We need a small fan motor for our freezer customer's next refrigerator, to turn the evaporator fan behind the inner panel. Plan on 500,000 a year and a factory cost under $4 with leads and plug. It runs on 115 to 127 V, 60 Hz, switched by the thermostat. Their blade absorbs 2 W at 2,700 rpm and has to run between 2,200 and 3,000, always anticlockwise looking at the shaft's tip. Energy rules leave us 5 W at the plug. The air goes down to -30 °C with frost about, and starts at 32 °C on the first cool-down. If ice jams the fan, the motor must survive hours of that and restart by itself. They want ten years, running half the time.

The cabinet is fixed. Two rubber grommets on the shaft's line, 41 mm apart between their inner faces, each take a hexagon 8 mm across flats and 9 mm long. The blade has a push-on hub for a 1/8 inch shaft, needs 18 mm of shaft beyond the front grommet and goes on with up to 40 N. The harness takes a two-way 0.093 inch pin plug at 6.7 mm pitch, with no earth wire. Square to the shaft there's room for 90 x 70 mm, leads aside. Keep it under 320 g for the grommets. A screwed panel keeps people away from it, but plastic that carries live parts inside the motor must be V-0.

We're a normal small-motor firm: die casting, moulding, turning, grinding, stamping, winding and board assembly in house, with the usual suppliers for powder metal, magnets, rubber, wire, bearings and hardware.

## Design

**What the blade and the plug allow**

Blade power rises with the cube of speed: 2 W at 2,700 rpm is about 1.8 W at 2,600. Torque there is 1.8 / 272 rad/s = 6.6 mNm; I design the rotor's joints for 8. With 5 W at the plug, the motor must be over a third efficient. The other loads are 40 N along the shaft, and a fan frozen solid with the power on.

**Choosing the motor, its supply and its frame**

| Choice | Taken | Rejected, and why |
|---|---|---|
| Motor | Two-pole permanent magnet, switched by a Hall sensor | Shaded pole: at about 20% efficiency, 1.8 W out needs 9 W. Magnet motor straight on the mains: locked to 3,600 rpm, and may start either way |
| Supply | Series capacitor and rectifier, 36 V rail | Series resistor: (115 - 36) V x 0.1 A burns 8 W. Switching supply: works, but costs more |
| Core | C-frame, one coil on a separate straight core | One-piece core: the coil can't be wound on an open spindle |
| Bearings | Oiled bronze bushes | Ball bearings: dearer, and they need seats more closely in line |
| End brackets | Glass-filled plastic | Zinc: about 12 cm³ in the pair adds 60 g, giving 345 g; it would also be unearthed metal beside a live board |

The cost limit settles the supply and the bearings.

**Making one coil start the right way**

The magnet is 25 mm across in a 26 mm bore, a gap of 0.5 mm. Half of each pole is cut back another 0.7 mm, so the gap there is 1.2 mm. The unpowered magnet turns towards the narrow halves and parks off the coil's axis, so the first pulse has torque, in one direction. The same pull carries a slow rotor through the angle where the current reverses. The wide gap costs some flux; I accept that for a sure start.

Slots 2 mm wide part the poles. The 0.6 mm bridges behind them hold each sheet together and saturate. The sensor stands 24° ahead of the slot, which gives the current 24 / (2,600 x 6) s = 1.5 ms to reverse.

**Coil and core**

The winding has 1,250 turns of 0.16 mm wire, 61 ohms. At 0.1 A it drops 6 V, leaving 30 V. Over a half turn of 11.5 ms the flux swings by 30 x 0.0115 / 1,250 = 280 µWb, so it peaks near 140 µWb. In the 11 x 10 mm coil core that is 1.3 T, or about 1.45 T with leakage, by estimate. A 9 mm core would carry 1.55 T before leakage, already near saturation.

The coil core's dovetail tongues are 0.08 mm wider than their sockets in the stator's legs. Pressing them in closes the magnetic circuit without a screw.

**Limiting the current when the fan freezes**

A 3 µF capacitor passes about 4 x 60 x 3 µF x (163 - 36) V = 0.09 A into the rail. If the fan jams, the capacitor still limits the current: at 127 V about 0.125 A, or 0.125² x 61 = 1 W in the coil. Held exactly at the reversal angle, the bridge chops from the full rail instead, and I estimate up to 3.8 W. How hot that makes the coil, against what its enamel and bobbin stand, must be worked out before release. A fuse, a surge clip and a 15 ohm resistor protect the input.

**Bearings that find their own line**

The brackets locate by 5.4 mm pegs in 5.6 mm holes. Each can sit 0.1 mm off, so the bearings can be 0.2 mm out over their 28 mm span, or 7 mrad. A fixed bush 6.4 mm long with 0.010 mm clearance allows 1.6 mrad and would bind. So each bush is a ball of 4.5 mm radius in a matching seat, held by a six-fingered spring and fed by a felt ring. Shaft 3.17 h5 in bore 3.18 H5 gives 0.010 to 0.020 mm clearance.

The hub is 20.1 mm long with a 0.5 mm washer at each end, between bush faces 21.6 mm apart. End play is 0.5 mm.

**Where the 40 N goes**

It passes from shaft to hub, washer, rear bush and bracket seat. One shaft groove alone has 2.2 mm² of wall: 18 MPa in the plastic. The seat takes 40 / 19.6 mm² = 2 MPa. If the motor is held by its core, each rear ear takes 20 N at 6 mm on a floor 10.6 x 3 mm: 7.5 MPa without its ribs. Each screw then passes 20 N through about 7 mm of thread to the front ear, under 1 MPa.

**Pieces, and what half a million asks of them**

| Piece | Material | Process and its demands |
|---|---|---|
| Stator and coil sheets, 20 each | M400-50A, 0.5 mm, insulated | Progressive die; pilots, rounded corners, interlocking dimples |
| Bobbin, sensor holder | PA6-GF30 V0 | Moulded; draft, and two slides for the bobbin's tunnel |
| Brackets, wick caps | PBT-GF30 V0 | Moulded along the shaft; no undercut until the collar is heat-staked |
| Rotor hub | PBT-GF30 | Moulded between shaft and magnet |
| Cover | PBT V0, unfilled | Moulded along its length; one slide for the catch windows |
| Shaft | 420 stainless | Headed, rolled, hardened, centreless ground; one diameter |
| Bushes | Sintered bronze | Pressed, sintered, sized, oiled |
| Bearing springs | 301 spring strip | Compound die |
| Wicks | Felt | Steel-rule die |
| Coil pins | Tinned brass | Cut from wire, knurled |
| Board | FR4 | Assembled, soldered, varnished last |

Bought: ferrite ring magnet, Hall latch, winding wire, tape, nylon washers, two 3.5 x 22 tapping screws, leads, plug and contacts, and the board's other electronic parts, which are not drawn. The 3 µF capacitor has about 17 x 21 mm behind the coil; choose one and check that it fits.

**Putting it together**

1. Stack both cores. Pin, wind and tape the bobbin, then slide in the coil core.
2. Stand the tongues on an anvil and press the stator flush over them.
3. Fit holder, sensor and leads to the board, set it on the bobbin, stake the posts, solder the pins, varnish.
4. Load each bracket with bush, felt, spring and cap, and stake its collar.
5. Add rear bracket, rotor, front bracket and two screws.
6. Slide the cover on until it snaps. Fit the plug.

**Check against the brief**

- Speed 2,200 to 3,000 rpm: to be tested. I expect about 2,590, and 2,470 in the cold; the blade's 2 W at 2,700 rpm is not quite reached.
- 5 W at the plug on 115 to 127 V: to be tested; estimated about 4 W.
- Anticlockwise starts, jamming and restart: to be tested, above all a slow release of the ice and a rotor held at the reversal angle.
- -30 °C, frost and the 32 °C start: to be tested, but missed if the cabinet needs the cover's mouth upward. The cups stop 3 mm short of the core and nothing is sealed. The cover's shut end has no drain, so hang its mouth level or downward. Hung otherwise it would hold meltwater round the live board, so if the cabinet needs the mouth upward, that end must get drain holes before release. Only then, though: with the mouth downward they would let drips in on the board. The customer has still to say which way the mouth hangs; the holes' size and place, clear of the live parts, have to be worked out from that, and the model has none. During the first cool-down a spot of the cover may reach 65 °C, by estimate; measure it. Rigid PVC is good for only about 60 °C, so the cover is unfilled V-0 PBT, which is dearer; the brackets' glass-filled grade could crack as it springs over the bobbin's barbs.
- Ten years: to be tested; it rests on the oil in the felt.
- Under 320 g: estimated at 285 g, but not shown until the capacitor and the board's other undrawn parts are weighed with the rest.
- 90 x 70 mm: met, 80 x 63.6 mm over cup and cover.
- Grommets: met, hexagons 8.0 to 8.2 mm across flats and 9 mm long, 41 mm between crowns; a 0.8 mm flare at each foot presses into the rubber.
- Shaft: length met, 20 mm beyond the nose. It is 0.005 to 0.010 mm under 1/8 inch, so the blade's grip is to be tested.
- 40 N: met; the highest stress above is 18 MPa, and glass-filled PBT bears over 100 MPa.
- Plug: met, two 0.093 inch pins at 6.7 mm pitch. No earth wire: insulation to be tested; the outside is plastic apart from core, screws and shaft, and about 1 mm of bobbin wall parts the coil from the core.
- V-0 around live parts: met by the V-0 grades of bobbin and sensor holder and by the FR4 board.
- 500,000 a year: the processes suit it, as every formed piece comes from a die, mould or through-feed process, but capacity isn't shown; work out cycle times, mould cavities and machines.
- $4: not costed; price every piece and the assembly before tooling. The capacitor supply, bronze bushes, single coil, staked and snapped joints and only two screws serve it.

End play is the tightest stack of tolerances: with the scatter of all pieces I estimate 0.17 to 0.83 mm in the far tails of a lot.

design.py (build123d, millimetres) builds the pieces and their assembly, and ends with product, the parts list, where each made piece names the folder of its shop programs. Its other words: bodies: what moves as one, the first standing still; joins: how the copies of a body hold; joints: a tree, each at 0 in the pose drawn; flexible: thin and springy; cables: drawn only; order: each copy with the way it comes from, and how far; show: about six seconds of the product at work; set: formed after fitting; part_of: the larger machine; in_place: wound, tied or threaded where it sits; yearly: how many are made in a year; spec: the ratings, loads, sizes and flows of such a product; tolerances: datums, sizes and fits that matter, by piece.

FILE: design.py
"""Brushless C-frame fan motor for a refrigerator's evaporator: 115 V 60 Hz, 4 W in, for a blade that absorbs 2 W at 2700 rpm, anticlockwise seen on the shaft's tip.

Motor frame: the shaft is the z axis, z = 0 is the middle of the stack, the coil lies toward -x.
"""
from math import cos, radians, sin, sqrt, tan

from build123d import *


DRAFT, WALL, ROOT_R = 0.5, 1.5, 0.5
TILT = 14

# Core
SHEET, SHEETS = 0.5, 20  # the press gauges the strip and counts sheets, which holds a stack to +-0.25
FACE = SHEET * SHEETS / 2
CORE_W, CORE_FRONT, CORE_BACK, FRONT_R, BACK_R = 60, 15.5, -35, 8, 3
SCREW_Y, SCREW_HOLE = 24, 5.6
PILOT_X, PILOT_Y, PILOT_D = -10, 23.5, 3.5
BORE_R, STEP = 13, 0.7  # half of each pole is cut back, which parks the magnet off dead centre and draws it on where the current reverses
NOTCH_W, BRIDGE = 2, 0.6  # slots part the poles, and the thin bridges behind them saturate
POCKET_W, POCKET_R, ADVANCE = 6.8, 16.8, 24  # the sensor stands ahead of the slot, so that the current reverses in time
WINDOW_X, WINDOW_Y = -17.3, 16.5
BAR_W, TAIL_L, TAIL_NECK, TAIL_END, TAIL_FIT, TAIL_R = 11, 3.5, 3.4, 5, 0.08, 0.3  # dovetailed coil core, pressed in
BAR_X = -31  # the coil core stands a little proud of the legs' ends
DIMPLE_D, DIMPLE_H, DIMPLE_FIT = 2, 0.2, 0.04  # half-sheared pegs lock the stack
STATOR_DIMPLES = [(x, s * y) for x, y in ((9.5, 14), (BAR_X, 23)) for s in (1, -1)]
BAR_DIMPLES = [(0, 10), (0, -10)]

# Rotor
SHAFT_D, SHAFT_TOP, SHAFT_END, TIP = 3.17, 49.5, -24, 0.7  # takes a fan blade with a 1/8 inch push-on hub
KNURL_L, GROOVE_D, GROOVE_W = 10, 2.7, 1.5  # the hub keys into the furrows of a knurl and into a groove at each end of it
GROOVES = [s * (KNURL_L + GROOVE_W) / 2 for s in (1, -1)]
MAGNET_D, MAGNET_BORE, MAGNET_L = 25, 8, 12
KEY_L, KEY_W, KEY_H = 11, 2.5, 1  # a cross of notches in each end of the magnet
HUB_D, HUB_L, HUB_COLLAR = 7, 20.1, 13  # leaves 0.5 of end play

# Bearings
BUSH_Z, BALL_R, BUSH_L, BUSH_BORE, BAND_D, BAND_L = 14, 4.5, 6.4, 3.18, 8.8, 3.2
WICK_D, WICK_BORE, WICK_T, WELL_D, WELL_OUT, SEAT_D = 17.2, 8.4, 4, 17.6, 21.2, 10.4
WELL_Z = BUSH_Z - WICK_T / 2
SPRING_T, SPRING_D, SPRING_HOLE, FINGERS, SLOT_W, SLOT_END = 0.15, 19, 7.8, 6, 2, 8.3
CAP_T, CAP_HOLE, CAP_STOP = 1.5, 8, 0.5
CAP_Z = WELL_Z - SPRING_T - CAP_T
COLLAR_D, COLLAR_PROUD, LIP_T = 19.2, 1.5, 0.8  # spring and cap lie in the oil well's collar, whose end is staked over them

# Brackets
RIM_Z, RIM_R, SHOULDER_Z, CROWN_Z, CROWN_R, CROWN_EDGE = 8, 19.5, 15, 20.5, 17.5, 1
SLOPE_H = 1.2  # the shoulder rises to the crown
NOSE_AF, NOSE_H, NOSE_HOLE, NOSE_FOOT = 8, 9, 5, 0.8  # for the mounting grommets
EAR_W, EAR_R, EAR_Z, RIB, RIB_Z, TOE_Z = 10.6, 29.5, 10, 1, 19, 10.3
FLOOR_Z = RIM_Z
SEAT_Z, COUNTERBORE = 7, 7.2  # under the screw's head
PEG_D, PEG_L, SCREW_CLEAR = 5.4, 2, 3.8  # hollow pegs centre the brackets on the core
BOSS_D, BOSS_Z, SCREW_PILOT, REAR_EAR_Z, REAR_TOE_Z = 7, 15.5, 2.75, 9, 12.5

# Cover
MOUTH, COVER_L, COVER_W, COVER_H, END_R, EDGE_R, CUTOUT_R = -14.5, 46, 53, 32, 4.5, 1.8, 21
CHANNEL_W, CHANNEL_H, CHANNEL_L = 63.6, 13.6, 22
CHANNEL_WALL, CRUSH_R, CRUSH, CRUSH_Y = 1.2, 0.7, 0.1, 28  # the channels clear the stack, and ribs in them grip it
STOP_RIB_L, STOP_RIB_H, STOP_RIB_Z = 10, 3, 8.3  # meets the board if the cover is upside down
PANEL_W, PANEL_H, PANEL_DEPTH = 38, 17, 0.3  # sunk in the end, for the rating
CATCH_X, CATCH_L, CATCH_W, CATCH_PLAY, BARB = -23, 4, 3, 0.4, 0.8  # windows in the underside

# Coil
FLANGE_Y, FLANGE_W, FLANGE_H = 15.55, 20.4, 23
TUNNEL_W, TUNNEL_H, BARREL_W, BARREL_H, BARREL_R, BUILD, TAPE_T = 11.3, 10.8, 13.6, 13.3, 1, 1.6, 0.2
TURNS, WIRE_D, COIL_OHMS = 1250, 0.16, 61  # wound for a rail of 36 V
WINDING_L = 2 * FLANGE_Y - WALL - 0.1
SHELF_Z, SHELF_Y, SHELF_BACK = -FACE - 0.1, 22, -44.6
ANVIL_W = 5  # a gap in each shelf lets the press's anvil bear on the coil core's tongue
PIN_D, PIN_L, PIN_TIP, PIN_FIT = 1.1, 9, 0.15, 0.012  # knurled where it stands in the bobbin
PINS = [(-42.8, 19), (-39, 19)]  # start and finish of the winding
POST_D, HEAD_D, HEAD_H = 2, 3.2, 0.7
POSTS = [(-35.4, 19), (-35.4, -19), (-24, 19)]
LEAD_D, GRIP_X, GRIP_L, GRIP_SLOT, GRIP_Z = 2.4, -24, 6, 1.9, -12.5
GRIP_YS = (-21.5, -18.2)

# Board and sensor
BOARD_TOP, BOARD_T, BOARD_BACK, BOARD_Y, TAIL = -7.5, 1.6, -58, 23.8, 1.2
BOARD_Z = BOARD_TOP - BOARD_T
SENSOR = Rot(0, 0, -ADVANCE)  # frame of the sensor, its holder and its pocket
HALL_X, HALL_SIZE, HALL_PITCH, HALL_LEG = -14.9, (1.5, 4.1, 3), 1.27, 0.4
HOLDER_FRONT, HOLDER_L, HOLDER_W, HOLDER_PLAY, HOLDER_PEG_X, HOLDER_PEG_D = -13.2, 7, 9, 0.2, -18.3, 1.6
TOWER_W, NEST_PLAY, LEG_SLOT, LEAD_IN = 6.2, 0.1, (1, 3.4), 0.3
WIRE_PADS = [(-43.5, -21.8), (-43.5, -16.4)]  # live, neutral
POST_HOLE, PIN_HOLE, WIRE_HOLE, HALL_HOLE, PEG_HOLE = 2.2, 1.3, 1.6, 0.75, 1.8

# Plug: two-way 0.093 inch pin housing, 6.7 mm pitch
PLUG_W, PLUG_T, PLUG_L, PITCH, SOCKET_D, SOCKET_L, WEB = 15.5, 9.5, 24.5, 6.7, 6.1, 13, 2
CONTACT_D, BARREL_D, LANCE_D, CRIMP_L = 2.36, 3, 3.7, 7
PLUG = Pos(-36.5, 35.5, 25) * Rot(4, -41, 0)

LOW = (Align.CENTER, Align.CENTER, Align.MIN)
HIGH = (Align.CENTER, Align.CENTER, Align.MAX)
CUT = Mode.SUBTRACT
SCREWS = [(0, -SCREW_Y), (0, SCREW_Y)]


def lean(height):
    """How far a drafted wall leans over that height."""
    return height * tan(radians(DRAFT))


def ball(height):
    """The bush's radius at that height from its middle."""
    return sqrt(BALL_R**2 - height**2)


def by_sensor(x, y):
    """A place in the sensor's frame, in the motor's."""
    return tuple((SENSOR * Pos(x, y)).position)[:2]


def dovetail(fit=0):
    """Corners of the coil core's +y tongue, about the core's own middle."""
    neck, end = (TAIL_NECK + fit) / 2, (TAIL_END + fit) / 2
    return [(neck, WINDOW_Y), (end, WINDOW_Y + TAIL_L), (-end, WINDOW_Y + TAIL_L), (-neck, WINDOW_Y)]


def stator_sketch():
    side, seat = CORE_W / 2, [(BAR_X + x, y) for x, y in dovetail()]
    half = [(CORE_FRONT, side), (CORE_BACK, side), (CORE_BACK, WINDOW_Y), *seat[::-1], (WINDOW_X, WINDOW_Y)]
    radii = [FRONT_R, BACK_R, *[TAIL_R] * 5, 1]
    with BuildSketch() as plate:
        with BuildLine():
            FilletPolyline(*half, *[(x, -y) for x, y in half[::-1]], radius=radii + radii[::-1], close=True)
        make_face()
        with BuildSketch(mode=CUT):
            with PolarLocations(0, 2):
                Rectangle(2 * BORE_R, 2 * BORE_R, align=Align.MIN)
            Circle(BORE_R + STEP, mode=Mode.INTERSECT)
            Circle(BORE_R)
            with Locations(((CORE_FRONT + WINDOW_X) / 2, 0)):
                RectangleRounded(CORE_FRONT - WINDOW_X - 2 * BRIDGE, NOTCH_W, TAIL_R)
            with Locations(SENSOR):
                RectangleRounded(POCKET_R, POCKET_W, TAIL_R, align=(Align.MAX, Align.CENTER))
        with Locations(SCREWS):
            Circle(SCREW_HOLE / 2, mode=CUT)
        with Locations((PILOT_X, PILOT_Y), (PILOT_X, -PILOT_Y)):
            Circle(PILOT_D / 2, mode=CUT)
    return plate.sketch


def bar_sketch():
    half = [(BAR_W / 2, WINDOW_Y), *dovetail(TAIL_FIT), (-BAR_W / 2, WINDOW_Y)]
    with BuildSketch() as plate:
        with BuildLine():
            FilletPolyline(*half, *[(-x, -y) for x, y in half], radius=TAIL_R, close=True)
        make_face()
    return plate.sketch


def lamination(sketch, dimples):
    with BuildPart() as sheet:
        extrude(sketch, SHEET, dir=(0, 0, 1))
        with Locations(dimples):
            Cylinder((DIMPLE_D + DIMPLE_FIT) / 2, DIMPLE_H, align=HIGH)
            with Locations((0, 0, SHEET)):
                Cylinder(DIMPLE_D / 2, DIMPLE_H, align=HIGH, mode=CUT)
    return sheet.part


def make_stator_lamination():
    return lamination(stator_sketch(), STATOR_DIMPLES)


def make_coil_lamination():
    return lamination(bar_sketch(), BAR_DIMPLES)


def make_shaft():
    with BuildPart() as shaft:
        with Locations((0, 0, SHAFT_END)):
            Cylinder(SHAFT_D / 2, SHAFT_TOP - SHAFT_END, align=LOW)
        fillet(shaft.edges().filter_by(GeomType.CIRCLE), TIP)
        with Locations([(0, 0, z) for z in GROOVES]):
            Cylinder(SHAFT_D, GROOVE_W, mode=CUT)
            Cylinder(GROOVE_D / 2, GROOVE_W)
    return shaft.part


def make_rotor_hub():
    """Moulded between shaft and magnet: its flanges shrink onto the magnet's ends, and radial keys drive it and keep it centred in the cold."""
    end, boss, collar = MAGNET_L / 2, HUB_D / 2, HUB_COLLAR / 2
    half = [(0, HUB_L / 2), (boss, HUB_L / 2), (boss + 0.4, end + WALL), (collar - lean(WALL), end + WALL), (collar, end)]
    with BuildPart() as hub:
        with BuildSketch(Plane.XZ):
            Polygon(*half, *[(r, -z) for r, z in half[::-1]], align=None)
        revolve()
        add([make_shaft(), make_magnet()], mode=CUT)
    return hub.part


def ring(outer, inner, height):
    with BuildPart() as part:
        Cylinder(outer / 2, height, align=LOW)
        Hole(inner / 2)
    return part.part


def make_magnet():
    with BuildPart() as magnet:
        Cylinder(MAGNET_D / 2, MAGNET_L)
        Hole(MAGNET_BORE / 2)
        with Locations([(0, 0, s * MAGNET_L / 2) for s in (1, -1)]), PolarLocations(0, 2, angular_range=180):
            Box(KEY_L, KEY_W, 2 * KEY_H, mode=CUT)
    return magnet.part


def make_thrust_washer():
    return ring(7, 3.2, 0.5)


def make_wick():
    return ring(WICK_D, WICK_BORE, WICK_T)


def make_bush():
    with BuildPart() as bush:
        Sphere(BALL_R)
        Cylinder(BAND_D / 2, BUSH_L, mode=Mode.INTERSECT)
        Cylinder(BAND_D / 2, BAND_L)
        Hole(BUSH_BORE / 2)
    return bush.part


def make_bearing_spring():
    # The bush bends its fingers back 0.25; drawn flat
    with BuildPart() as spring:
        with BuildSketch():
            Circle(SPRING_D / 2)
            Circle(SPRING_HOLE / 2, mode=CUT)
            with PolarLocations(SLOT_END / 2, FINGERS):
                SlotOverall(SLOT_END, SLOT_W, mode=CUT)
        extrude(amount=SPRING_T)
    return spring.part


def make_wick_cap():
    """z = 0 is the ledge that clamps the spring's rim; in a knock the sloping floor stops the fingers before they take a set."""
    with BuildPart() as cap:
        with BuildSketch(Plane.XZ):
            Polygon((CAP_HOLE / 2, -CAP_T), (SPRING_D / 2 - lean(CAP_T), -CAP_T), (SPRING_D / 2, 0), (WELL_D / 2, 0),
                    (WELL_D / 2 - 0.5, -0.15), (CAP_HOLE / 2, -CAP_STOP), align=None)
        revolve()
    return cap.part


def cup_room(staked=False):
    """The hollow of a bracket, round its oil well and the bush's spherical seat."""
    roof, skirt, crown = CROWN_Z - WALL, RIM_R - WALL, CROWN_R - WALL
    seat_z, well, collar, deep = WELL_Z + WICK_T, WELL_OUT / 2, COLLAR_D / 2, lean(roof - CAP_Z)
    lip, pole = (ball(seat_z - BUSH_Z), seat_z), (ball(BUSH_L / 2 + 0.2), BUSH_Z + BUSH_L / 2 + 0.2)
    if staked:
        end = [(well, CAP_Z - LIP_T), (WELL_D / 2, CAP_Z - LIP_T), (WELL_D / 2, CAP_Z)]
    else:
        end = [(well - deep / 2, CAP_Z - COLLAR_PROUD), (collar + deep, CAP_Z - COLLAR_PROUD)]
    with BuildPart() as room:
        with BuildSketch(Plane.XZ) as section:
            with BuildLine():
                Polyline(pole, (NOSE_HOLE / 2 - lean(NOSE_H + 3), roof - 1), (0, roof - 1), (0, 0), (skirt + lean(RIM_Z), 0),
                         (skirt - lean(SHOULDER_Z - RIM_Z), SHOULDER_Z - 0.9), (crown, SHOULDER_Z + SLOPE_H - 0.9), (crown - deep, roof),
                         (well + 2 * deep, roof), (well, CAP_Z), *end, (collar + deep / 2, CAP_Z), (collar, WELL_Z), (WELL_D / 2, WELL_Z),
                         (WELL_D / 2 - deep, roof), (SEAT_D / 2 + deep, roof), (SEAT_D / 2, seat_z), lip)
                RadiusArc(lip, pole, -BALL_R)
            make_face()
            fillet(section.vertices().group_by(Axis.Y)[-1], ROOT_R)
        revolve()
    return room.part


def bracket(ear_z, toe_z, staked):
    """What both brackets share: the stepped cup, the hexagonal nose, two ribbed ears and their pegs."""
    nose = NOSE_AF / 2
    with BuildPart() as ear:
        with BuildSketch(Plane.XY.offset(FACE)):
            with Locations((0, CROWN_R - 2)):
                Rectangle(EAR_W, EAR_R, align=(Align.CENTER, Align.MIN))
            Circle(EAR_R, mode=Mode.INTERSECT)
        extrude(amount=RIB_Z - FACE, taper=DRAFT)
        with BuildSketch(Plane.YZ):  # the ribs fall from the crown to the end wall
            Polygon((CROWN_R - 1, RIB_Z), (EAR_R - 2.2, toe_z), (EAR_R - 2, ear_z), (EAR_R, ear_z), (EAR_R, RIB_Z), align=None)
        extrude(amount=EAR_W, both=True, mode=CUT)
        with BuildSketch(Plane.XY.offset(FLOOR_Z)):
            Rectangle(EAR_W - 2 * RIB, EAR_R, align=(Align.CENTER, Align.MIN))
            Circle(EAR_R - WALL, mode=Mode.INTERSECT)
        extrude(amount=CROWN_Z, taper=-DRAFT, mode=CUT)
    with BuildPart() as part:
        with BuildSketch(Plane.XZ) as cup:
            Polygon((0, RIM_Z), (RIM_R, RIM_Z), (RIM_R - lean(SHOULDER_Z - RIM_Z), SHOULDER_Z), (CROWN_R + lean(CROWN_Z - SHOULDER_Z), SHOULDER_Z + SLOPE_H),
                    (CROWN_R, CROWN_Z), (0, CROWN_Z), align=None)
            fillet([v for v in cup.vertices() if v.X > 0 and v.Y in (SHOULDER_Z, CROWN_Z)], CROWN_EDGE)
        revolve()
        with PolarLocations(0, 2):
            add(ear.part)
        for height, flat in ((0, nose + NOSE_FOOT), (NOSE_FOOT, nose + lean(NOSE_H)), (NOSE_H - 0.3, nose), (NOSE_H, nose - 0.3)):
            with BuildSketch(Plane.XY.offset(CROWN_Z + height)) as hexagon:
                RegularPolygon(flat, 6, major_radius=False, rotation=30)
                fillet(hexagon.vertices(), 0.5)
        loft(ruled=True)
        add(cup_room(staked), mode=CUT)
        with Locations([(x, y, FACE) for x, y in SCREWS]):
            Cylinder(PEG_D / 2, PEG_L, align=HIGH)
    return part.part


def make_front_bracket(staked=True):
    with BuildPart() as part:
        add(bracket(EAR_Z, TOE_Z, staked))
        with Locations((0, 0, CROWN_Z + NOSE_H)):
            Cone(NOSE_HOLE / 2 - lean(NOSE_H + 3), NOSE_HOLE / 2, NOSE_H + WALL + 1, align=HIGH, mode=CUT)
        with BuildSketch(Plane.YZ):  # flat, bevelled back of each screw pocket
            Polygon((RIM_R - 1, RIM_Z), (RIM_R + 0.6, RIM_Z), (RIM_R + 0.5, SHOULDER_Z - 0.2), (CROWN_R - 0.9, SHOULDER_Z + 2.2),
                    (CROWN_R - 0.9, SHOULDER_Z + SLOPE_H - 0.5), (RIM_R - 1, SHOULDER_Z - 0.5), align=None)
            mirror(about=Plane.YZ)
        extrude(amount=(EAR_W - RIB) / 2, both=True)
        with Locations([(x, y, FLOOR_Z) for x, y in SCREWS]):
            CounterBoreHole(SCREW_CLEAR / 2, COUNTERBORE / 2, FLOOR_Z - SEAT_Z, FLOOR_Z)
    return part.part


def board_gap():
    """Where the board's arm passes under the rear cup's skirt."""
    with BuildPart() as gap:
        with Locations((HOLDER_FRONT + 1, 0, FACE)):
            Box(RIM_R, CORE_W, TAIL + 0.5 - BOARD_Z - FACE, align=(Align.MAX, Align.CENTER, Align.MIN))
    return gap.part


def pilot_holes():
    with BuildPart() as holes, Locations([(x, y, FACE) for x, y in SCREWS]):
        Cylinder(SCREW_CLEAR / 2, PEG_L, align=HIGH)
        Cone(SCREW_PILOT / 2 + lean(BOSS_Z - FACE), SCREW_PILOT / 2, BOSS_Z - FACE, align=LOW)
    return holes.part


def blind_nose():
    """The rear nose is cored from inside, and its shut end keeps oil in and water out."""
    mouth = NOSE_HOLE / 2 - lean(NOSE_H + 3)
    with BuildPart() as hollow, Locations((0, 0, CROWN_Z + NOSE_H - WALL)):
        Cone(mouth, mouth - lean(NOSE_H + 1), NOSE_H + 1, align=HIGH)
    return hollow.part


def make_rear_bracket(staked=True):
    with BuildPart() as part:
        add(bracket(REAR_EAR_Z, REAR_TOE_Z, staked))
        with Locations([(x, y, FLOOR_Z) for x, y in SCREWS]):
            Cone(BOSS_D / 2 + lean(BOSS_Z - FLOOR_Z), BOSS_D / 2, BOSS_Z - FLOOR_Z, align=LOW)
        with BuildSketch(Plane.XY.offset(FLOOR_Z)):  # webs tie each boss to the cup and the ribs
            with GridLocations(0, SCREW_Y + RIM_R - 1, 1, 2):
                Rectangle(WALL, SCREW_Y - RIM_R)
            with Locations(SCREWS):
                Rectangle(EAR_W - RIB, 2 * WALL)
        extrude(amount=REAR_TOE_Z + 1 - FLOOR_Z, taper=DRAFT)
        add([pilot_holes(), blind_nose()], mode=CUT)
        add(board_gap(), mode=CUT)
    return part.part


def make_screw():
    """Pan-head tapping screw 3.5 x 22."""
    with BuildPart() as screw:
        with BuildSketch(Plane.XZ):
            with BuildLine():
                Polyline((3.3, 1.4), (3.3, 0), (1.75, 0), (1.75, -19.2), (0.35, -22), (0, -22), (0, 2.9), (1.6, 2.9))
                RadiusArc((1.6, 2.9), (3.3, 1.4), 2)
            make_face()
        revolve()
        with BuildSketch(Plane.XY.offset(2.9)):
            Rectangle(3.8, 1)
            Rectangle(1, 3.8)
        extrude(amount=-1.8, taper=8, mode=CUT)
    return screw.part


def cover_body(inset=0):
    """The cover's outside, or with inset = WALL the room in it."""
    thin = min(inset, CHANNEL_WALL)
    with BuildPart() as channel:
        with BuildSketch(Plane.YZ.offset(MOUTH)):
            Rectangle(CHANNEL_W - 2 * thin, CHANNEL_H - 2 * thin)
        extrude(amount=inset - CHANNEL_L, taper=DRAFT)
        fillet(channel.edges().group_by(Axis.X)[0].filter_by(Axis.Z), END_R - inset)
        if not inset:
            fillet([e for e in channel.edges() if abs(e.center().Z) > FACE and e.center().X < MOUTH - 1], 0.5)
    with BuildPart() as box:
        with BuildSketch(Plane.YZ.offset(MOUTH)):
            Rectangle(COVER_W - 2 * inset, COVER_H - 2 * inset)
        extrude(amount=inset - COVER_L, taper=DRAFT)
        fillet(box.edges().group_by(Axis.X)[0], END_R - inset)
        fillet([e for e in box.edges() if abs(e.center().X - MOUTH + COVER_L / 2) < END_R], EDGE_R - inset / 2)
        add(channel.part)
    return box.part


def catch_windows():
    with BuildPart() as windows:
        with BuildSketch(Plane.XY.offset(WALL + 0.5 - COVER_H / 2)):
            with GridLocations(0, 2 * FLANGE_Y, 1, 2), Locations((CATCH_X + CATCH_PLAY - CATCH_L / 2, 0)):
                Rectangle(CATCH_L, CATCH_W)
        extrude(amount=-2 * WALL, taper=-DRAFT)
    return windows.part


def cover_room():
    """The room in the cover, less the crush ribs on three faces of each channel and the rib that keys it."""
    off, start = CRUSH_R - CRUSH / 2, MOUTH - 4
    ribs = [(s * y, z) for s in (1, -1) for y, z in ((CORE_W / 2 + off, 0), (CRUSH_Y, FACE + off), (CRUSH_Y, -FACE - off))]
    with BuildPart() as room:
        add(cover_body(WALL))
        with Locations(Plane.YZ.offset(start)), Locations(ribs):
            Cylinder(CRUSH_R, start - CORE_BACK, align=HIGH, mode=CUT)
            Cone(CRUSH_R, 0.1, 3, align=LOW, mode=CUT)
        with BuildSketch(Plane.YZ.offset(MOUTH - COVER_L)), Locations((-COVER_W / 2, STOP_RIB_Z)):
            Rectangle(2 * (STOP_RIB_H + WALL), CHANNEL_WALL)
        extrude(amount=STOP_RIB_L + WALL, taper=DRAFT, mode=CUT)
    return room.part


def make_cover():
    with BuildPart() as cover:
        add(cover_body())
        add(cover_room(), mode=CUT)
        Cylinder(CUTOUT_R, 2 * COVER_H, mode=CUT)
        add(catch_windows(), mode=CUT)
        with BuildSketch(Plane.YZ.offset(MOUTH - COVER_L)):
            Rectangle(PANEL_W, PANEL_H)
        extrude(amount=PANEL_DEPTH, taper=10, mode=CUT)
    return cover.part

def tunnel(side):
    """One half of the bobbin's tunnel, widening toward that end."""
    with BuildPart() as half:
        with BuildSketch(Plane.XZ), Locations((BAR_X, -DIMPLE_H / 2)):
            Rectangle(TUNNEL_W, TUNNEL_H)
        extrude(amount=-side * CORE_W, taper=-DRAFT)
    return half.part

def spool_block(width, length, height, corner):
    """Barrel or flange, drafted up and down from the level of the shelves."""
    with BuildPart() as block:
        for reach in (height / 2, -height / 2):
            with BuildSketch(Plane.XY.offset(SHELF_Z)):
                Rectangle(width, length)
            extrude(amount=reach - SHELF_Z, taper=DRAFT)
        fillet([e for e in block.edges().filter_by(Axis.Y) if abs(e.center().Z) > FACE + 1], corner)
    return block.part


def grip_hollow():
    """Cores out the lead grip from above."""
    with BuildPart() as hollow:
        with BuildSketch(Plane.XY.offset(SHELF_Z)), Locations((GRIP_X, -FLANGE_Y - WALL)):
            RectangleRounded(GRIP_L - 2 * WALL, BOARD_Y - FLANGE_Y - 2 * WALL, ROOT_R, align=(Align.CENTER, Align.MAX))
        extrude(amount=GRIP_Z + LEAD_D / 2 + WALL - SHELF_Z, taper=DRAFT)
    return hollow.part


def make_bobbin(staked=True):
    parting, floor, root = Plane.XY.offset(SHELF_Z), WALL - COVER_H / 2 + lean(MOUTH - CATCH_X), FLANGE_H / 2 - 1
    barrel, flange = spool_block(BARREL_W, 2 * FLANGE_Y, BARREL_H, BARREL_R), spool_block(FLANGE_W, WALL, FLANGE_H, 1.5)
    with BuildPart() as bobbin:
        with Locations((BAR_X, 0)):
            add(barrel)
            with GridLocations(0, 2 * FLANGE_Y, 1, 2):
                add(flange)
        with BuildSketch(parting):  # shelves that space the board off the core
            with Locations((BAR_X, 0)):
                Rectangle(FLANGE_W, 2 * SHELF_Y)
                Rectangle(FLANGE_W, 2 * FLANGE_Y, mode=CUT)
                Rectangle(ANVIL_W, CORE_W, mode=CUT)
            with Locations((SHELF_BACK, SHELF_Y)):  # carries the pins
                Rectangle(BAR_X - ANVIL_W - SHELF_BACK, SHELF_Y - FLANGE_Y, align=(Align.MIN, Align.MAX))
        extrude(amount=BOARD_TOP - SHELF_Z, taper=DRAFT)
        with BuildSketch(parting):  # lead grip
            with Locations((GRIP_X, -FLANGE_Y)):
                Rectangle(GRIP_L, BOARD_Y - FLANGE_Y, align=(Align.CENTER, Align.MAX))
        extrude(amount=GRIP_Z - LEAD_D / 2 - SHELF_Z, taper=DRAFT)
        with BuildSketch(Plane.YZ.offset(GRIP_X)), Locations([(y, GRIP_Z + LEAD_D / 2) for y in GRIP_YS]):
            Rectangle(GRIP_SLOT, LEAD_D, align=(Align.CENTER, Align.MAX))
        extrude(amount=GRIP_L, both=True, mode=CUT)
        add(grip_hollow(), mode=CUT)
        with BuildSketch(Plane.XZ.offset(FLANGE_Y), Plane.XZ.offset(-FLANGE_Y)):  # barbs catch the cover's floor, fins bear on its roof
            Polygon((CATCH_X, -root), (CATCH_X - 9, -root), (CATCH_X - 4, floor + 0.5),
                    (CATCH_X - 0.8, floor - BARB), (CATCH_X, floor - BARB), align=None)
            Polygon((CATCH_X, root), (CATCH_X, -floor - 0.05), (CATCH_X - 3, -floor - 0.05), (CATCH_X - 9, root), align=None)
        extrude(amount=0.6, both=True)
        for side in (1, -1):
            add(tunnel(side), mode=CUT)
        with Locations([(x, y, BOARD_TOP) for x, y in PINS]):
            Cylinder((PIN_D - PIN_FIT) / 2, SHELF_Z - BOARD_TOP, align=LOW, mode=CUT)
        with Locations([(x, y, BOARD_TOP) for x, y in POSTS]):
            Cylinder(POST_D / 2, BOARD_T + (0 if staked else HEAD_H * (HEAD_D / POST_D) ** 2), align=HIGH)
            if staked:
                with Locations((0, 0, -BOARD_T)):
                    Cylinder(HEAD_D / 2, HEAD_H, align=HIGH)
    return bobbin.part


def wrap(inner, outer):
    """A layer on the bobbin's barrel, between those heights over it."""
    with BuildPart() as layer:
        with BuildSketch(Plane.XZ):
            for height, mode in ((outer, Mode.ADD), (inner, CUT)):
                RectangleRounded(BARREL_W + 2 * height, BARREL_H + 2 * height, BARREL_R + height, mode=mode)
        extrude(amount=WINDING_L / 2, both=True)
    return layer.part


def make_winding():
    """Wound anticlockwise from the start pin, seen from +y.

    Current into the start pin sends flux along +y in the coil core and back along -y across the bore,
    and so turns a north pole that faces the sensor anticlockwise.
    """
    return wrap(0, BUILD)


def make_coil_tape():
    return wrap(BUILD, BUILD + TAPE_T)


def make_coil_pin():
    with BuildPart() as pin:
        Cylinder(PIN_D / 2, PIN_L, align=LOW)
        chamfer(pin.edges().filter_by(GeomType.CIRCLE), PIN_TIP)
    return pin.part


def board_outline():
    """A hook round the coil: parts behind it, the sensor on an arm in front."""
    inner, back, front = FLANGE_Y + WALL / 2 + 0.4, BAR_X - FLANGE_W / 2 - 0.4, BAR_X + FLANGE_W / 2 + 0.4
    tip = [by_sensor(0.3 - BORE_R, side * HOLDER_W / 2) for side in (-1, 1)]
    return [(BOARD_BACK, -BOARD_Y), (GRIP_X - 5, -BOARD_Y), (GRIP_X - 5, -inner), (back, -inner), (back, inner), (front, inner),
            (front, tip[0][1]), *tip, (MOUTH - 1, FLANGE_Y), (MOUTH - 1, BOARD_Y), (BOARD_BACK, BOARD_Y)]


def make_board():
    legs, peg = [by_sensor(HALL_X, k * HALL_PITCH) for k in (-1, 0, 1)], by_sensor(HOLDER_PEG_X, 0)
    with BuildPart() as board:
        with BuildSketch():
            with BuildLine():
                FilletPolyline(*board_outline(), radius=1, close=True)
            make_face()
            for places, d in ((POSTS, POST_HOLE), (PINS, PIN_HOLE), (WIRE_PADS, WIRE_HOLE), (legs, HALL_HOLE), ([peg], PEG_HOLE)):
                with Locations(places):
                    Circle(d / 2, mode=CUT)
        extrude(amount=BOARD_T, dir=(0, 0, 1))
    return board.part


def make_sensor_holder():
    """z = 0 is the board's top; the foot lies between board and core, the tower stands in the core's pocket.

    The sensor sits on the floor of a nest that walls it in all round; once soldered, it holds the holder down.
    """
    front, tall, floor = (Align.MAX, Align.CENTER), 1 - BOARD_TOP, -HALL_SIZE[2] - BOARD_TOP
    with BuildPart() as holder:
        for length, width, height in ((HOLDER_L, HOLDER_W, SHELF_Z - BOARD_TOP), (HOLDER_FRONT + POCKET_R - HOLDER_PLAY, TOWER_W, tall)):
            with BuildSketch(), Locations((HOLDER_FRONT, 0)):
                Rectangle(length, width, align=front)
            extrude(amount=height, taper=DRAFT)
        chamfer(holder.edges().group_by(Axis.Z)[-1], LEAD_IN)
        with BuildSketch(Plane.XY.offset(floor)), Locations((HALL_X, 0)):
            Rectangle(HALL_SIZE[0] + NEST_PLAY, HALL_SIZE[1] + NEST_PLAY)
        extrude(amount=tall, taper=-DRAFT, mode=CUT)
        with BuildSketch(Plane.XY.offset(floor)), Locations((HALL_X, 0)):
            Rectangle(*LEG_SLOT)
        extrude(amount=-floor, taper=-DRAFT, mode=CUT)
        with Locations((HOLDER_PEG_X, 0)):
            Cylinder(HOLDER_PEG_D / 2, BOARD_T + 0.4, align=HIGH)
    return holder.part


def make_hall_sensor():
    """Its marked face looks away from the rotor, so a north pole of the rotor pulls its output low."""
    with BuildPart() as sensor:
        Box(*HALL_SIZE, align=HIGH)
        with GridLocations(0, HALL_PITCH, 1, 3):
            Box(HALL_LEG, HALL_LEG, TAIL - BOARD_Z, align=HIGH)
    return sensor.part


def make_plug_housing():
    """z = 0 is the wire end."""
    with BuildPart() as plug:
        with BuildSketch():
            RectangleRounded(PLUG_W, PLUG_T, 0.6)
        extrude(amount=PLUG_L)
        with BuildSketch(Plane.XZ):  # a catch on each narrow side
            Polygon((0, PLUG_L - 9), (PLUG_W / 2, PLUG_L - 9), (PLUG_W / 2 + 1.2, PLUG_L - 3), (PLUG_W / 2 + 1.2, PLUG_L), (0, PLUG_L), align=None)
            mirror(about=Plane.YZ)
        extrude(amount=2.5, both=True)
        with Locations((-1.5, PLUG_T / 2, PLUG_L)):  # polarising rib
            Box(10, 4, PLUG_L / 2, align=HIGH)
        with GridLocations(PITCH, 0, 2, 1):
            Hole(BARREL_D / 2)
            Cylinder(2.4, PLUG_L - SOCKET_L - WEB, align=LOW, mode=CUT)
            with Locations((0, 0, PLUG_L)):
                Cylinder(SOCKET_D / 2, SOCKET_L, align=HIGH, mode=CUT)
    return plug.part


def make_plug_contact():
    """z = 0 is the socket's floor; lances spring out in front of it, a collar stops behind it."""
    pin, barrel, lance = CONTACT_D / 2, BARREL_D / 2, LANCE_D / 2  # rolled from strip, with two lances; drawn solid and round
    with BuildPart() as contact:
        with BuildSketch(Plane.XZ):
            Polygon((0, -CRIMP_L), (barrel, -CRIMP_L), (barrel, -WEB - 1), (lance, -WEB - 1), (lance, -WEB), (barrel, -WEB), (barrel, 0), (lance, 0),
                    (pin, 3), (pin, 8.5), (0.6, 9.5), (0.4, 12.5), (0, 12.5), align=None)
        revolve()
    return contact.part


LIFT = (CROWN_Z + NOSE_H) * cos(radians(TILT)) + NOSE_AF / 2 * sin(radians(TILT))
POSE = Pos(0, 0, LIFT) * Rot(0, -TILT, 0)
REAR = POSE * Rot(180, 0, 0)
LEVELS = [k * SHEET - FACE for k in range(SHEETS)]

if __name__ == "__main__":
    stator, bar, bush, spring = make_stator_lamination(), make_coil_lamination(), make_bush(), make_bearing_spring()
    wick, cap, washer = make_wick(), make_wick_cap(), make_thrust_washer()
    screw, pin, contact = make_screw(), make_coil_pin(), make_plug_contact()
    assembly = Compound(children=[
        *[POSE * Pos(0, 0, z) * stator for z in LEVELS],  # Stator lamination
        *[POSE * Pos(BAR_X, 0, z) * bar for z in LEVELS],  # Coil lamination
        POSE * make_bobbin(),  # Bobbin-1
        POSE * Pos(BAR_X, 0, 0) * make_winding(),  # Winding-1
        POSE * Pos(BAR_X, 0, 0) * make_coil_tape(),  # Coil tape-1
        *[POSE * Pos(x, y, BOARD_Z - TAIL) * pin for x, y in PINS],  # Coil pin
        POSE * Pos(0, 0, BOARD_Z) * make_board(),  # Board-1
        POSE * SENSOR * Pos(0, 0, BOARD_TOP) * make_sensor_holder(),  # Sensor holder-1
        POSE * SENSOR * Pos(HALL_X, 0, 0) * make_hall_sensor(),  # Hall sensor-1
        POSE * make_front_bracket(),  # Front bracket-1
        REAR * make_rear_bracket(),  # Rear bracket-1
        *[end * Pos(0, 0, BUSH_Z) * bush for end in (POSE, REAR)],  # Bush
        *[end * Pos(0, 0, WELL_Z) * wick for end in (POSE, REAR)],  # Wick
        *[end * Pos(0, 0, WELL_Z - SPRING_T) * spring for end in (POSE, REAR)],  # Bearing spring
        *[end * Pos(0, 0, WELL_Z - SPRING_T) * cap for end in (POSE, REAR)],  # Wick cap
        POSE * make_shaft(),  # Shaft-1
        POSE * make_rotor_hub(),  # Rotor hub-1
        POSE * make_magnet(),  # Magnet-1
        *[end * Pos(0, 0, HUB_L / 2) * washer for end in (POSE, REAR)],  # Thrust washer
        *[POSE * Pos(x, y, SEAT_Z) * screw for x, y in SCREWS],  # Screw
        POSE * make_cover(),  # Cover-1
        POSE * PLUG * make_plug_housing(),  # Plug housing-1
        *[POSE * PLUG * Pos(x, 0, PLUG_L - SOCKET_L) * contact for x in (-PITCH / 2, PITCH / 2)],  # Plug contact
    ])


def at(x, y, z, frame=POSE):
    return list((frame * Pos(x, y, z)).position)


def way(x, y, z, frame=POSE):
    return list((frame * Pos(x, y, z)).position - frame.position)


def stack(name):
    return [f"{name}-{k + 1}" for k in range(SHEETS)]


def put(name, source, travel):
    return {"put": name if isinstance(name, list) else [name], "from": source, "travel": travel}


def lead(pad, grip_y, loop, side):
    """From its pad through the grip, out of the cover's mouth, under the cover and up to the plug, whose contact is crimped on it."""
    below, x = -COVER_H / 2 - 3, -27.5 + 1.5 * side
    stations = [((*pad, BOARD_Z), (0, 0, -1)), ((pad[0] + 3, grip_y, GRIP_Z), (1, 0, 0)), ((GRIP_X, grip_y, GRIP_Z), (1, 0, 0)),
                ((MOUTH + 2.5, grip_y - 1.5, GRIP_Z + 0.5), (1, 0, 0)), ((MOUTH + loop, grip_y - 2, -COVER_H / 2), (0, 0, -1)),
                ((MOUTH + 3, grip_y - 1, below), (-1, 0.8, 0)), ((x, 0, below), (0, 1, 0)), ((x, COVER_W / 2, below), (0, 1, 0.3)),
                ((x + 1, 36, -5), (0, 0, 1)), ((x - 2.5 + 1.2 * side, 36, 7), (-0.45, 0, 1))]
    plug = [((side * PITCH / 2 - 0.5, 0, 0), (0.3, 0, 1)), ((side * PITCH / 2, 0, PLUG_L - SOCKET_L - CRIMP_L), (0, 0, 1))]
    return {"d": LEAD_D, "finish": "black plastic", "through": [
        ["frame", at(*p, frame), way(*d, frame)] for frame, route in ((POSE, stations), (POSE * PLUG, plug)) for p, d in route]}


def coil_end(x, y, z):
    """The winding's end runs out along the flange and round its edge, and is wrapped and soldered on its pin."""
    return {"d": WIRE_D, "finish": "copper", "through": [
        ["frame", at(BAR_X - BARREL_W / 2 - BUILD, WINDING_L / 2 - WIRE_D, z), way(-1, 0, 0)],
        ["frame", at(BAR_X - FLANGE_W / 2 - 0.4, FLANGE_Y, z), way(0, 1, 0)],
        ["frame", at(x - (PIN_D + WIRE_D) / 2, y, z), way(0, 1, 0)]]}


def bearing(name, k, open_end):
    """A bracket is loaded from its open side, and a hot tool then turns its collar over the cap."""
    return {"group": name, "steps": [{"put": [f"{name}-1"]}, *[put(f"{n}-{k}", open_end, 20) for n in ("Bush", "Wick", "Bearing spring", "Wick cap")]]}


UP, DOWN = way(0, 0, 1), way(0, 0, -1)
product = {
    "name": "Evaporator fan motor",
    "yearly": 500000,
    "part_of": "refrigerator",  # it hangs in two rubber grommets behind a screwed panel, out of reach, and has no earth wire
    "pieces": {
        # Both stacks are punched from fully processed strip, varnished on both faces
        "Stator lamination": {"folder": "stator_lamination", "material": "electrical steel M400-50A", "finish": "blackened steel"},
        "Coil lamination": {"folder": "coil_lamination", "material": "electrical steel M400-50A", "finish": "blackened steel"},
        "Bobbin": {"folder": "bobbin", "material": "PA6-GF30 V0", "finish": "black plastic", "set": True},
        "Winding": {"bought": f"enamelled copper wire {WIRE_D} mm, {TURNS} turns, {COIL_OHMS} ohm", "material": "copper", "finish": "copper", "grams": 13},
        "Coil tape": {"bought": "polyester insulating tape, three turns", "material": "PET", "finish": "yellow plastic", "grams": 0.4},
        "Coil pin": {"folder": "coil_pin", "material": "brass C260", "finish": "tin"},
        "Board": {"folder": "board", "material": "FR4", "finish": "green plastic"},
        "Sensor holder": {"folder": "sensor_holder", "material": "PA6-GF30 V0", "finish": "black plastic"},
        "Hall sensor": {"bought": "Hall latch 3.3 V, flat TO-92", "finish": "black plastic", "grams": 0.1},
        "Front bracket": {"folder": "front_bracket", "material": "PBT-GF30 V0", "finish": "#262628 plastic", "set": True},
        "Rear bracket": {"folder": "rear_bracket", "material": "PBT-GF30 V0", "finish": "#262628 plastic", "set": True},
        "Bush": {"folder": "bush", "material": "sintered bronze", "finish": "bronze"},  # bush and wick are filled under vacuum with oil that pours at -55 C
        "Wick": {"folder": "wick", "material": "felt", "finish": "white felt"},
        "Bearing spring": {"folder": "bearing_spring", "material": "stainless spring steel 301", "finish": "stainless steel", "flexible": True},
        "Wick cap": {"folder": "wick_cap", "material": "PBT-GF30 V0", "finish": "black plastic"},
        "Shaft": {"folder": "shaft", "material": "stainless steel 420", "finish": "stainless steel"},
        "Rotor hub": {"folder": "rotor_hub", "material": "PBT-GF30", "finish": "white plastic"},
        "Magnet": {"bought": f"ring magnet {MAGNET_D} x {MAGNET_BORE} x {MAGNET_L}, anisotropic ferrite 0.38 T, two poles across, notched ends",
                   "material": "ferrite", "finish": "dark grey paint", "grams": 26},
        "Thrust washer": {"bought": "NYLON M3"},
        "Screw": {"bought": "TAPPING 3.5x22", "finish": "zinc steel"},
        "Cover": {"folder": "cover", "material": "PBT V0", "finish": "#767973 plastic"},
        "Plug housing": {"bought": "two-way 0.093 inch pin housing, 6.7 mm pitch, 250 V", "material": "PA6", "finish": "#f1eedf plastic", "grams": 2.5},
        "Plug contact": {"bought": "0.093 inch crimp pin terminal, 18 AWG", "material": "brass C260", "finish": "brass", "grams": 0.3},
    },
    "tolerances": {  # ground journals in sized bores, close enough not to knock
        "Shaft": {"features": [{"at": [SHAFT_D / 2, 0, z], "size": "h5"} for z in (BUSH_Z, -BUSH_Z)]},
        "Bush": {"features": [{"at": [BUSH_BORE / 2, 0, 0], "size": "H5"}]}},
    # The washers ride loose on the shaft, and the plug hangs on its leads
    "bodies": {"frame": [], "rotor": ["Shaft-1", "Rotor hub-1", "Magnet-1", "Thrust washer-1", "Thrust washer-2"]},
    "joins": [
        # The die clinches each sheet's pegs into the sheet below, and pierces them out of a stack's bottom sheet to part it from the last
        *[[a, b, "press"] for name in ("Stator lamination", "Coil lamination") for a, b in zip(stack(name), stack(name)[1:])],
        *[[a, b, "press"] for a, b in zip(stack("Coil lamination"), stack("Stator lamination"))],
        ["Winding-1", "Bobbin-1", "linked"],  # its ends are soldered on the coil pins
        ["Coil tape-1", "Winding-1", "linked"],
        *[[f"Coil pin-{k}", other, how] for k in (1, 2) for other, how in (("Bobbin-1", "press"), ("Board-1", "solder"))],
        ["Bobbin-1", "Board-1", "stake"],
        ["Hall sensor-1", "Board-1", "solder"],
        ["Front bracket-1", "Wick cap-1", "stake"],  # the lip clamps cap and spring on the oil well's ledge
        ["Rear bracket-1", "Wick cap-2", "stake"],
        ["Rotor hub-1", "Shaft-1", "overmould"],
        ["Rotor hub-1", "Magnet-1", "overmould"],
        ["Cover-1", "Bobbin-1", "snap"],
        *[[f"Plug contact-{k}", "Plug housing-1", "snap"] for k in (1, 2)],
    ],
    "joints": [{"name": "spin", "type": "hinge", "on": "frame", "moves": "rotor", "at": at(0, 0, 0), "axis": UP}],
    "cables": [lead(WIRE_PADS[0], GRIP_YS[0], 6.8, -1), lead(WIRE_PADS[1], GRIP_YS[1], 5.5, 1), coil_end(*PINS[0], -4), coil_end(*PINS[1], -2.5)],
    "order": [
        {"put": ["Stator lamination-1"]},
        *[put(name, UP, 5) for name in stack("Stator lamination")[1:]],
        {"group": "coil core", "steps": [{"put": ["Coil lamination-1"]}, *[put(name, UP, 5) for name in stack("Coil lamination")[1:]]]},
        {"group": "coil", "steps": [
            {"put": ["Bobbin-1"]},
            put(["Coil pin-1", "Coil pin-2"], UP, 10),
            {"put": ["Winding-1"], "in_place": "wound"},
            {"put": ["Coil tape-1"], "in_place": "wound"},
            put("@coil core", way(0, 1, 0), 45)]},
        put("@coil", DOWN, 20),  # the tongues stand on an anvil, and a flat ram presses the stator down flush with them
        # The leads are soldered in with the sensor, and pressed into the bobbin's grip once the board is staked
        {"group": "electronics", "steps": [{"put": ["Board-1"]}, put("Sensor holder-1", UP, 5), put("Hall sensor-1", UP, 15)]},
        put("@electronics", DOWN, 30),  # staked, soldered to the coil pins, and only then varnished
        bearing("Rear bracket", 2, UP),
        put("@Rear bracket", DOWN, 20),
        {"group": "rotor", "steps": [
            {"put": ["Shaft-1"]},
            put("Rotor hub-1", DOWN, 40), put("Magnet-1", UP, 60),  # the hub is moulded in place between shaft and magnet
            put("Thrust washer-1", UP, 45), put("Thrust washer-2", DOWN, 20)]},
        put("@rotor", UP, 35),
        bearing("Front bracket", 1, DOWN),
        put("@Front bracket", UP, 50),
        put(["Screw-1", "Screw-2"], UP, 35),
        put("Cover-1", way(-1, 0, 0), 50),
        # The contacts are crimped on the leads first, and the housing is pushed over them
        {"group": "plug", "steps": [{"put": ["Plug housing-1"]}, put(["Plug contact-1", "Plug contact-2"], way(0, 0, -1, POSE * PLUG), 25)]},
        put("@plug", way(0, 0, 1, POSE * PLUG), 25),
    ],
    "show": [{"move": {"spin": 360}, "seconds": 2}, {"move": {"spin": 3600}, "seconds": 4, "steady": True}],
    "spec": {"volts": 115, "watts": 4, "grams": 285,
             "loads": [{"joint": "spin", "newton_metres": 0.008},
                       {"on": "Shaft-1", "newtons": 40, "way": DOWN, "at": at(0, 0, SHAFT_TOP)}]},  # the blade is pushed on
}
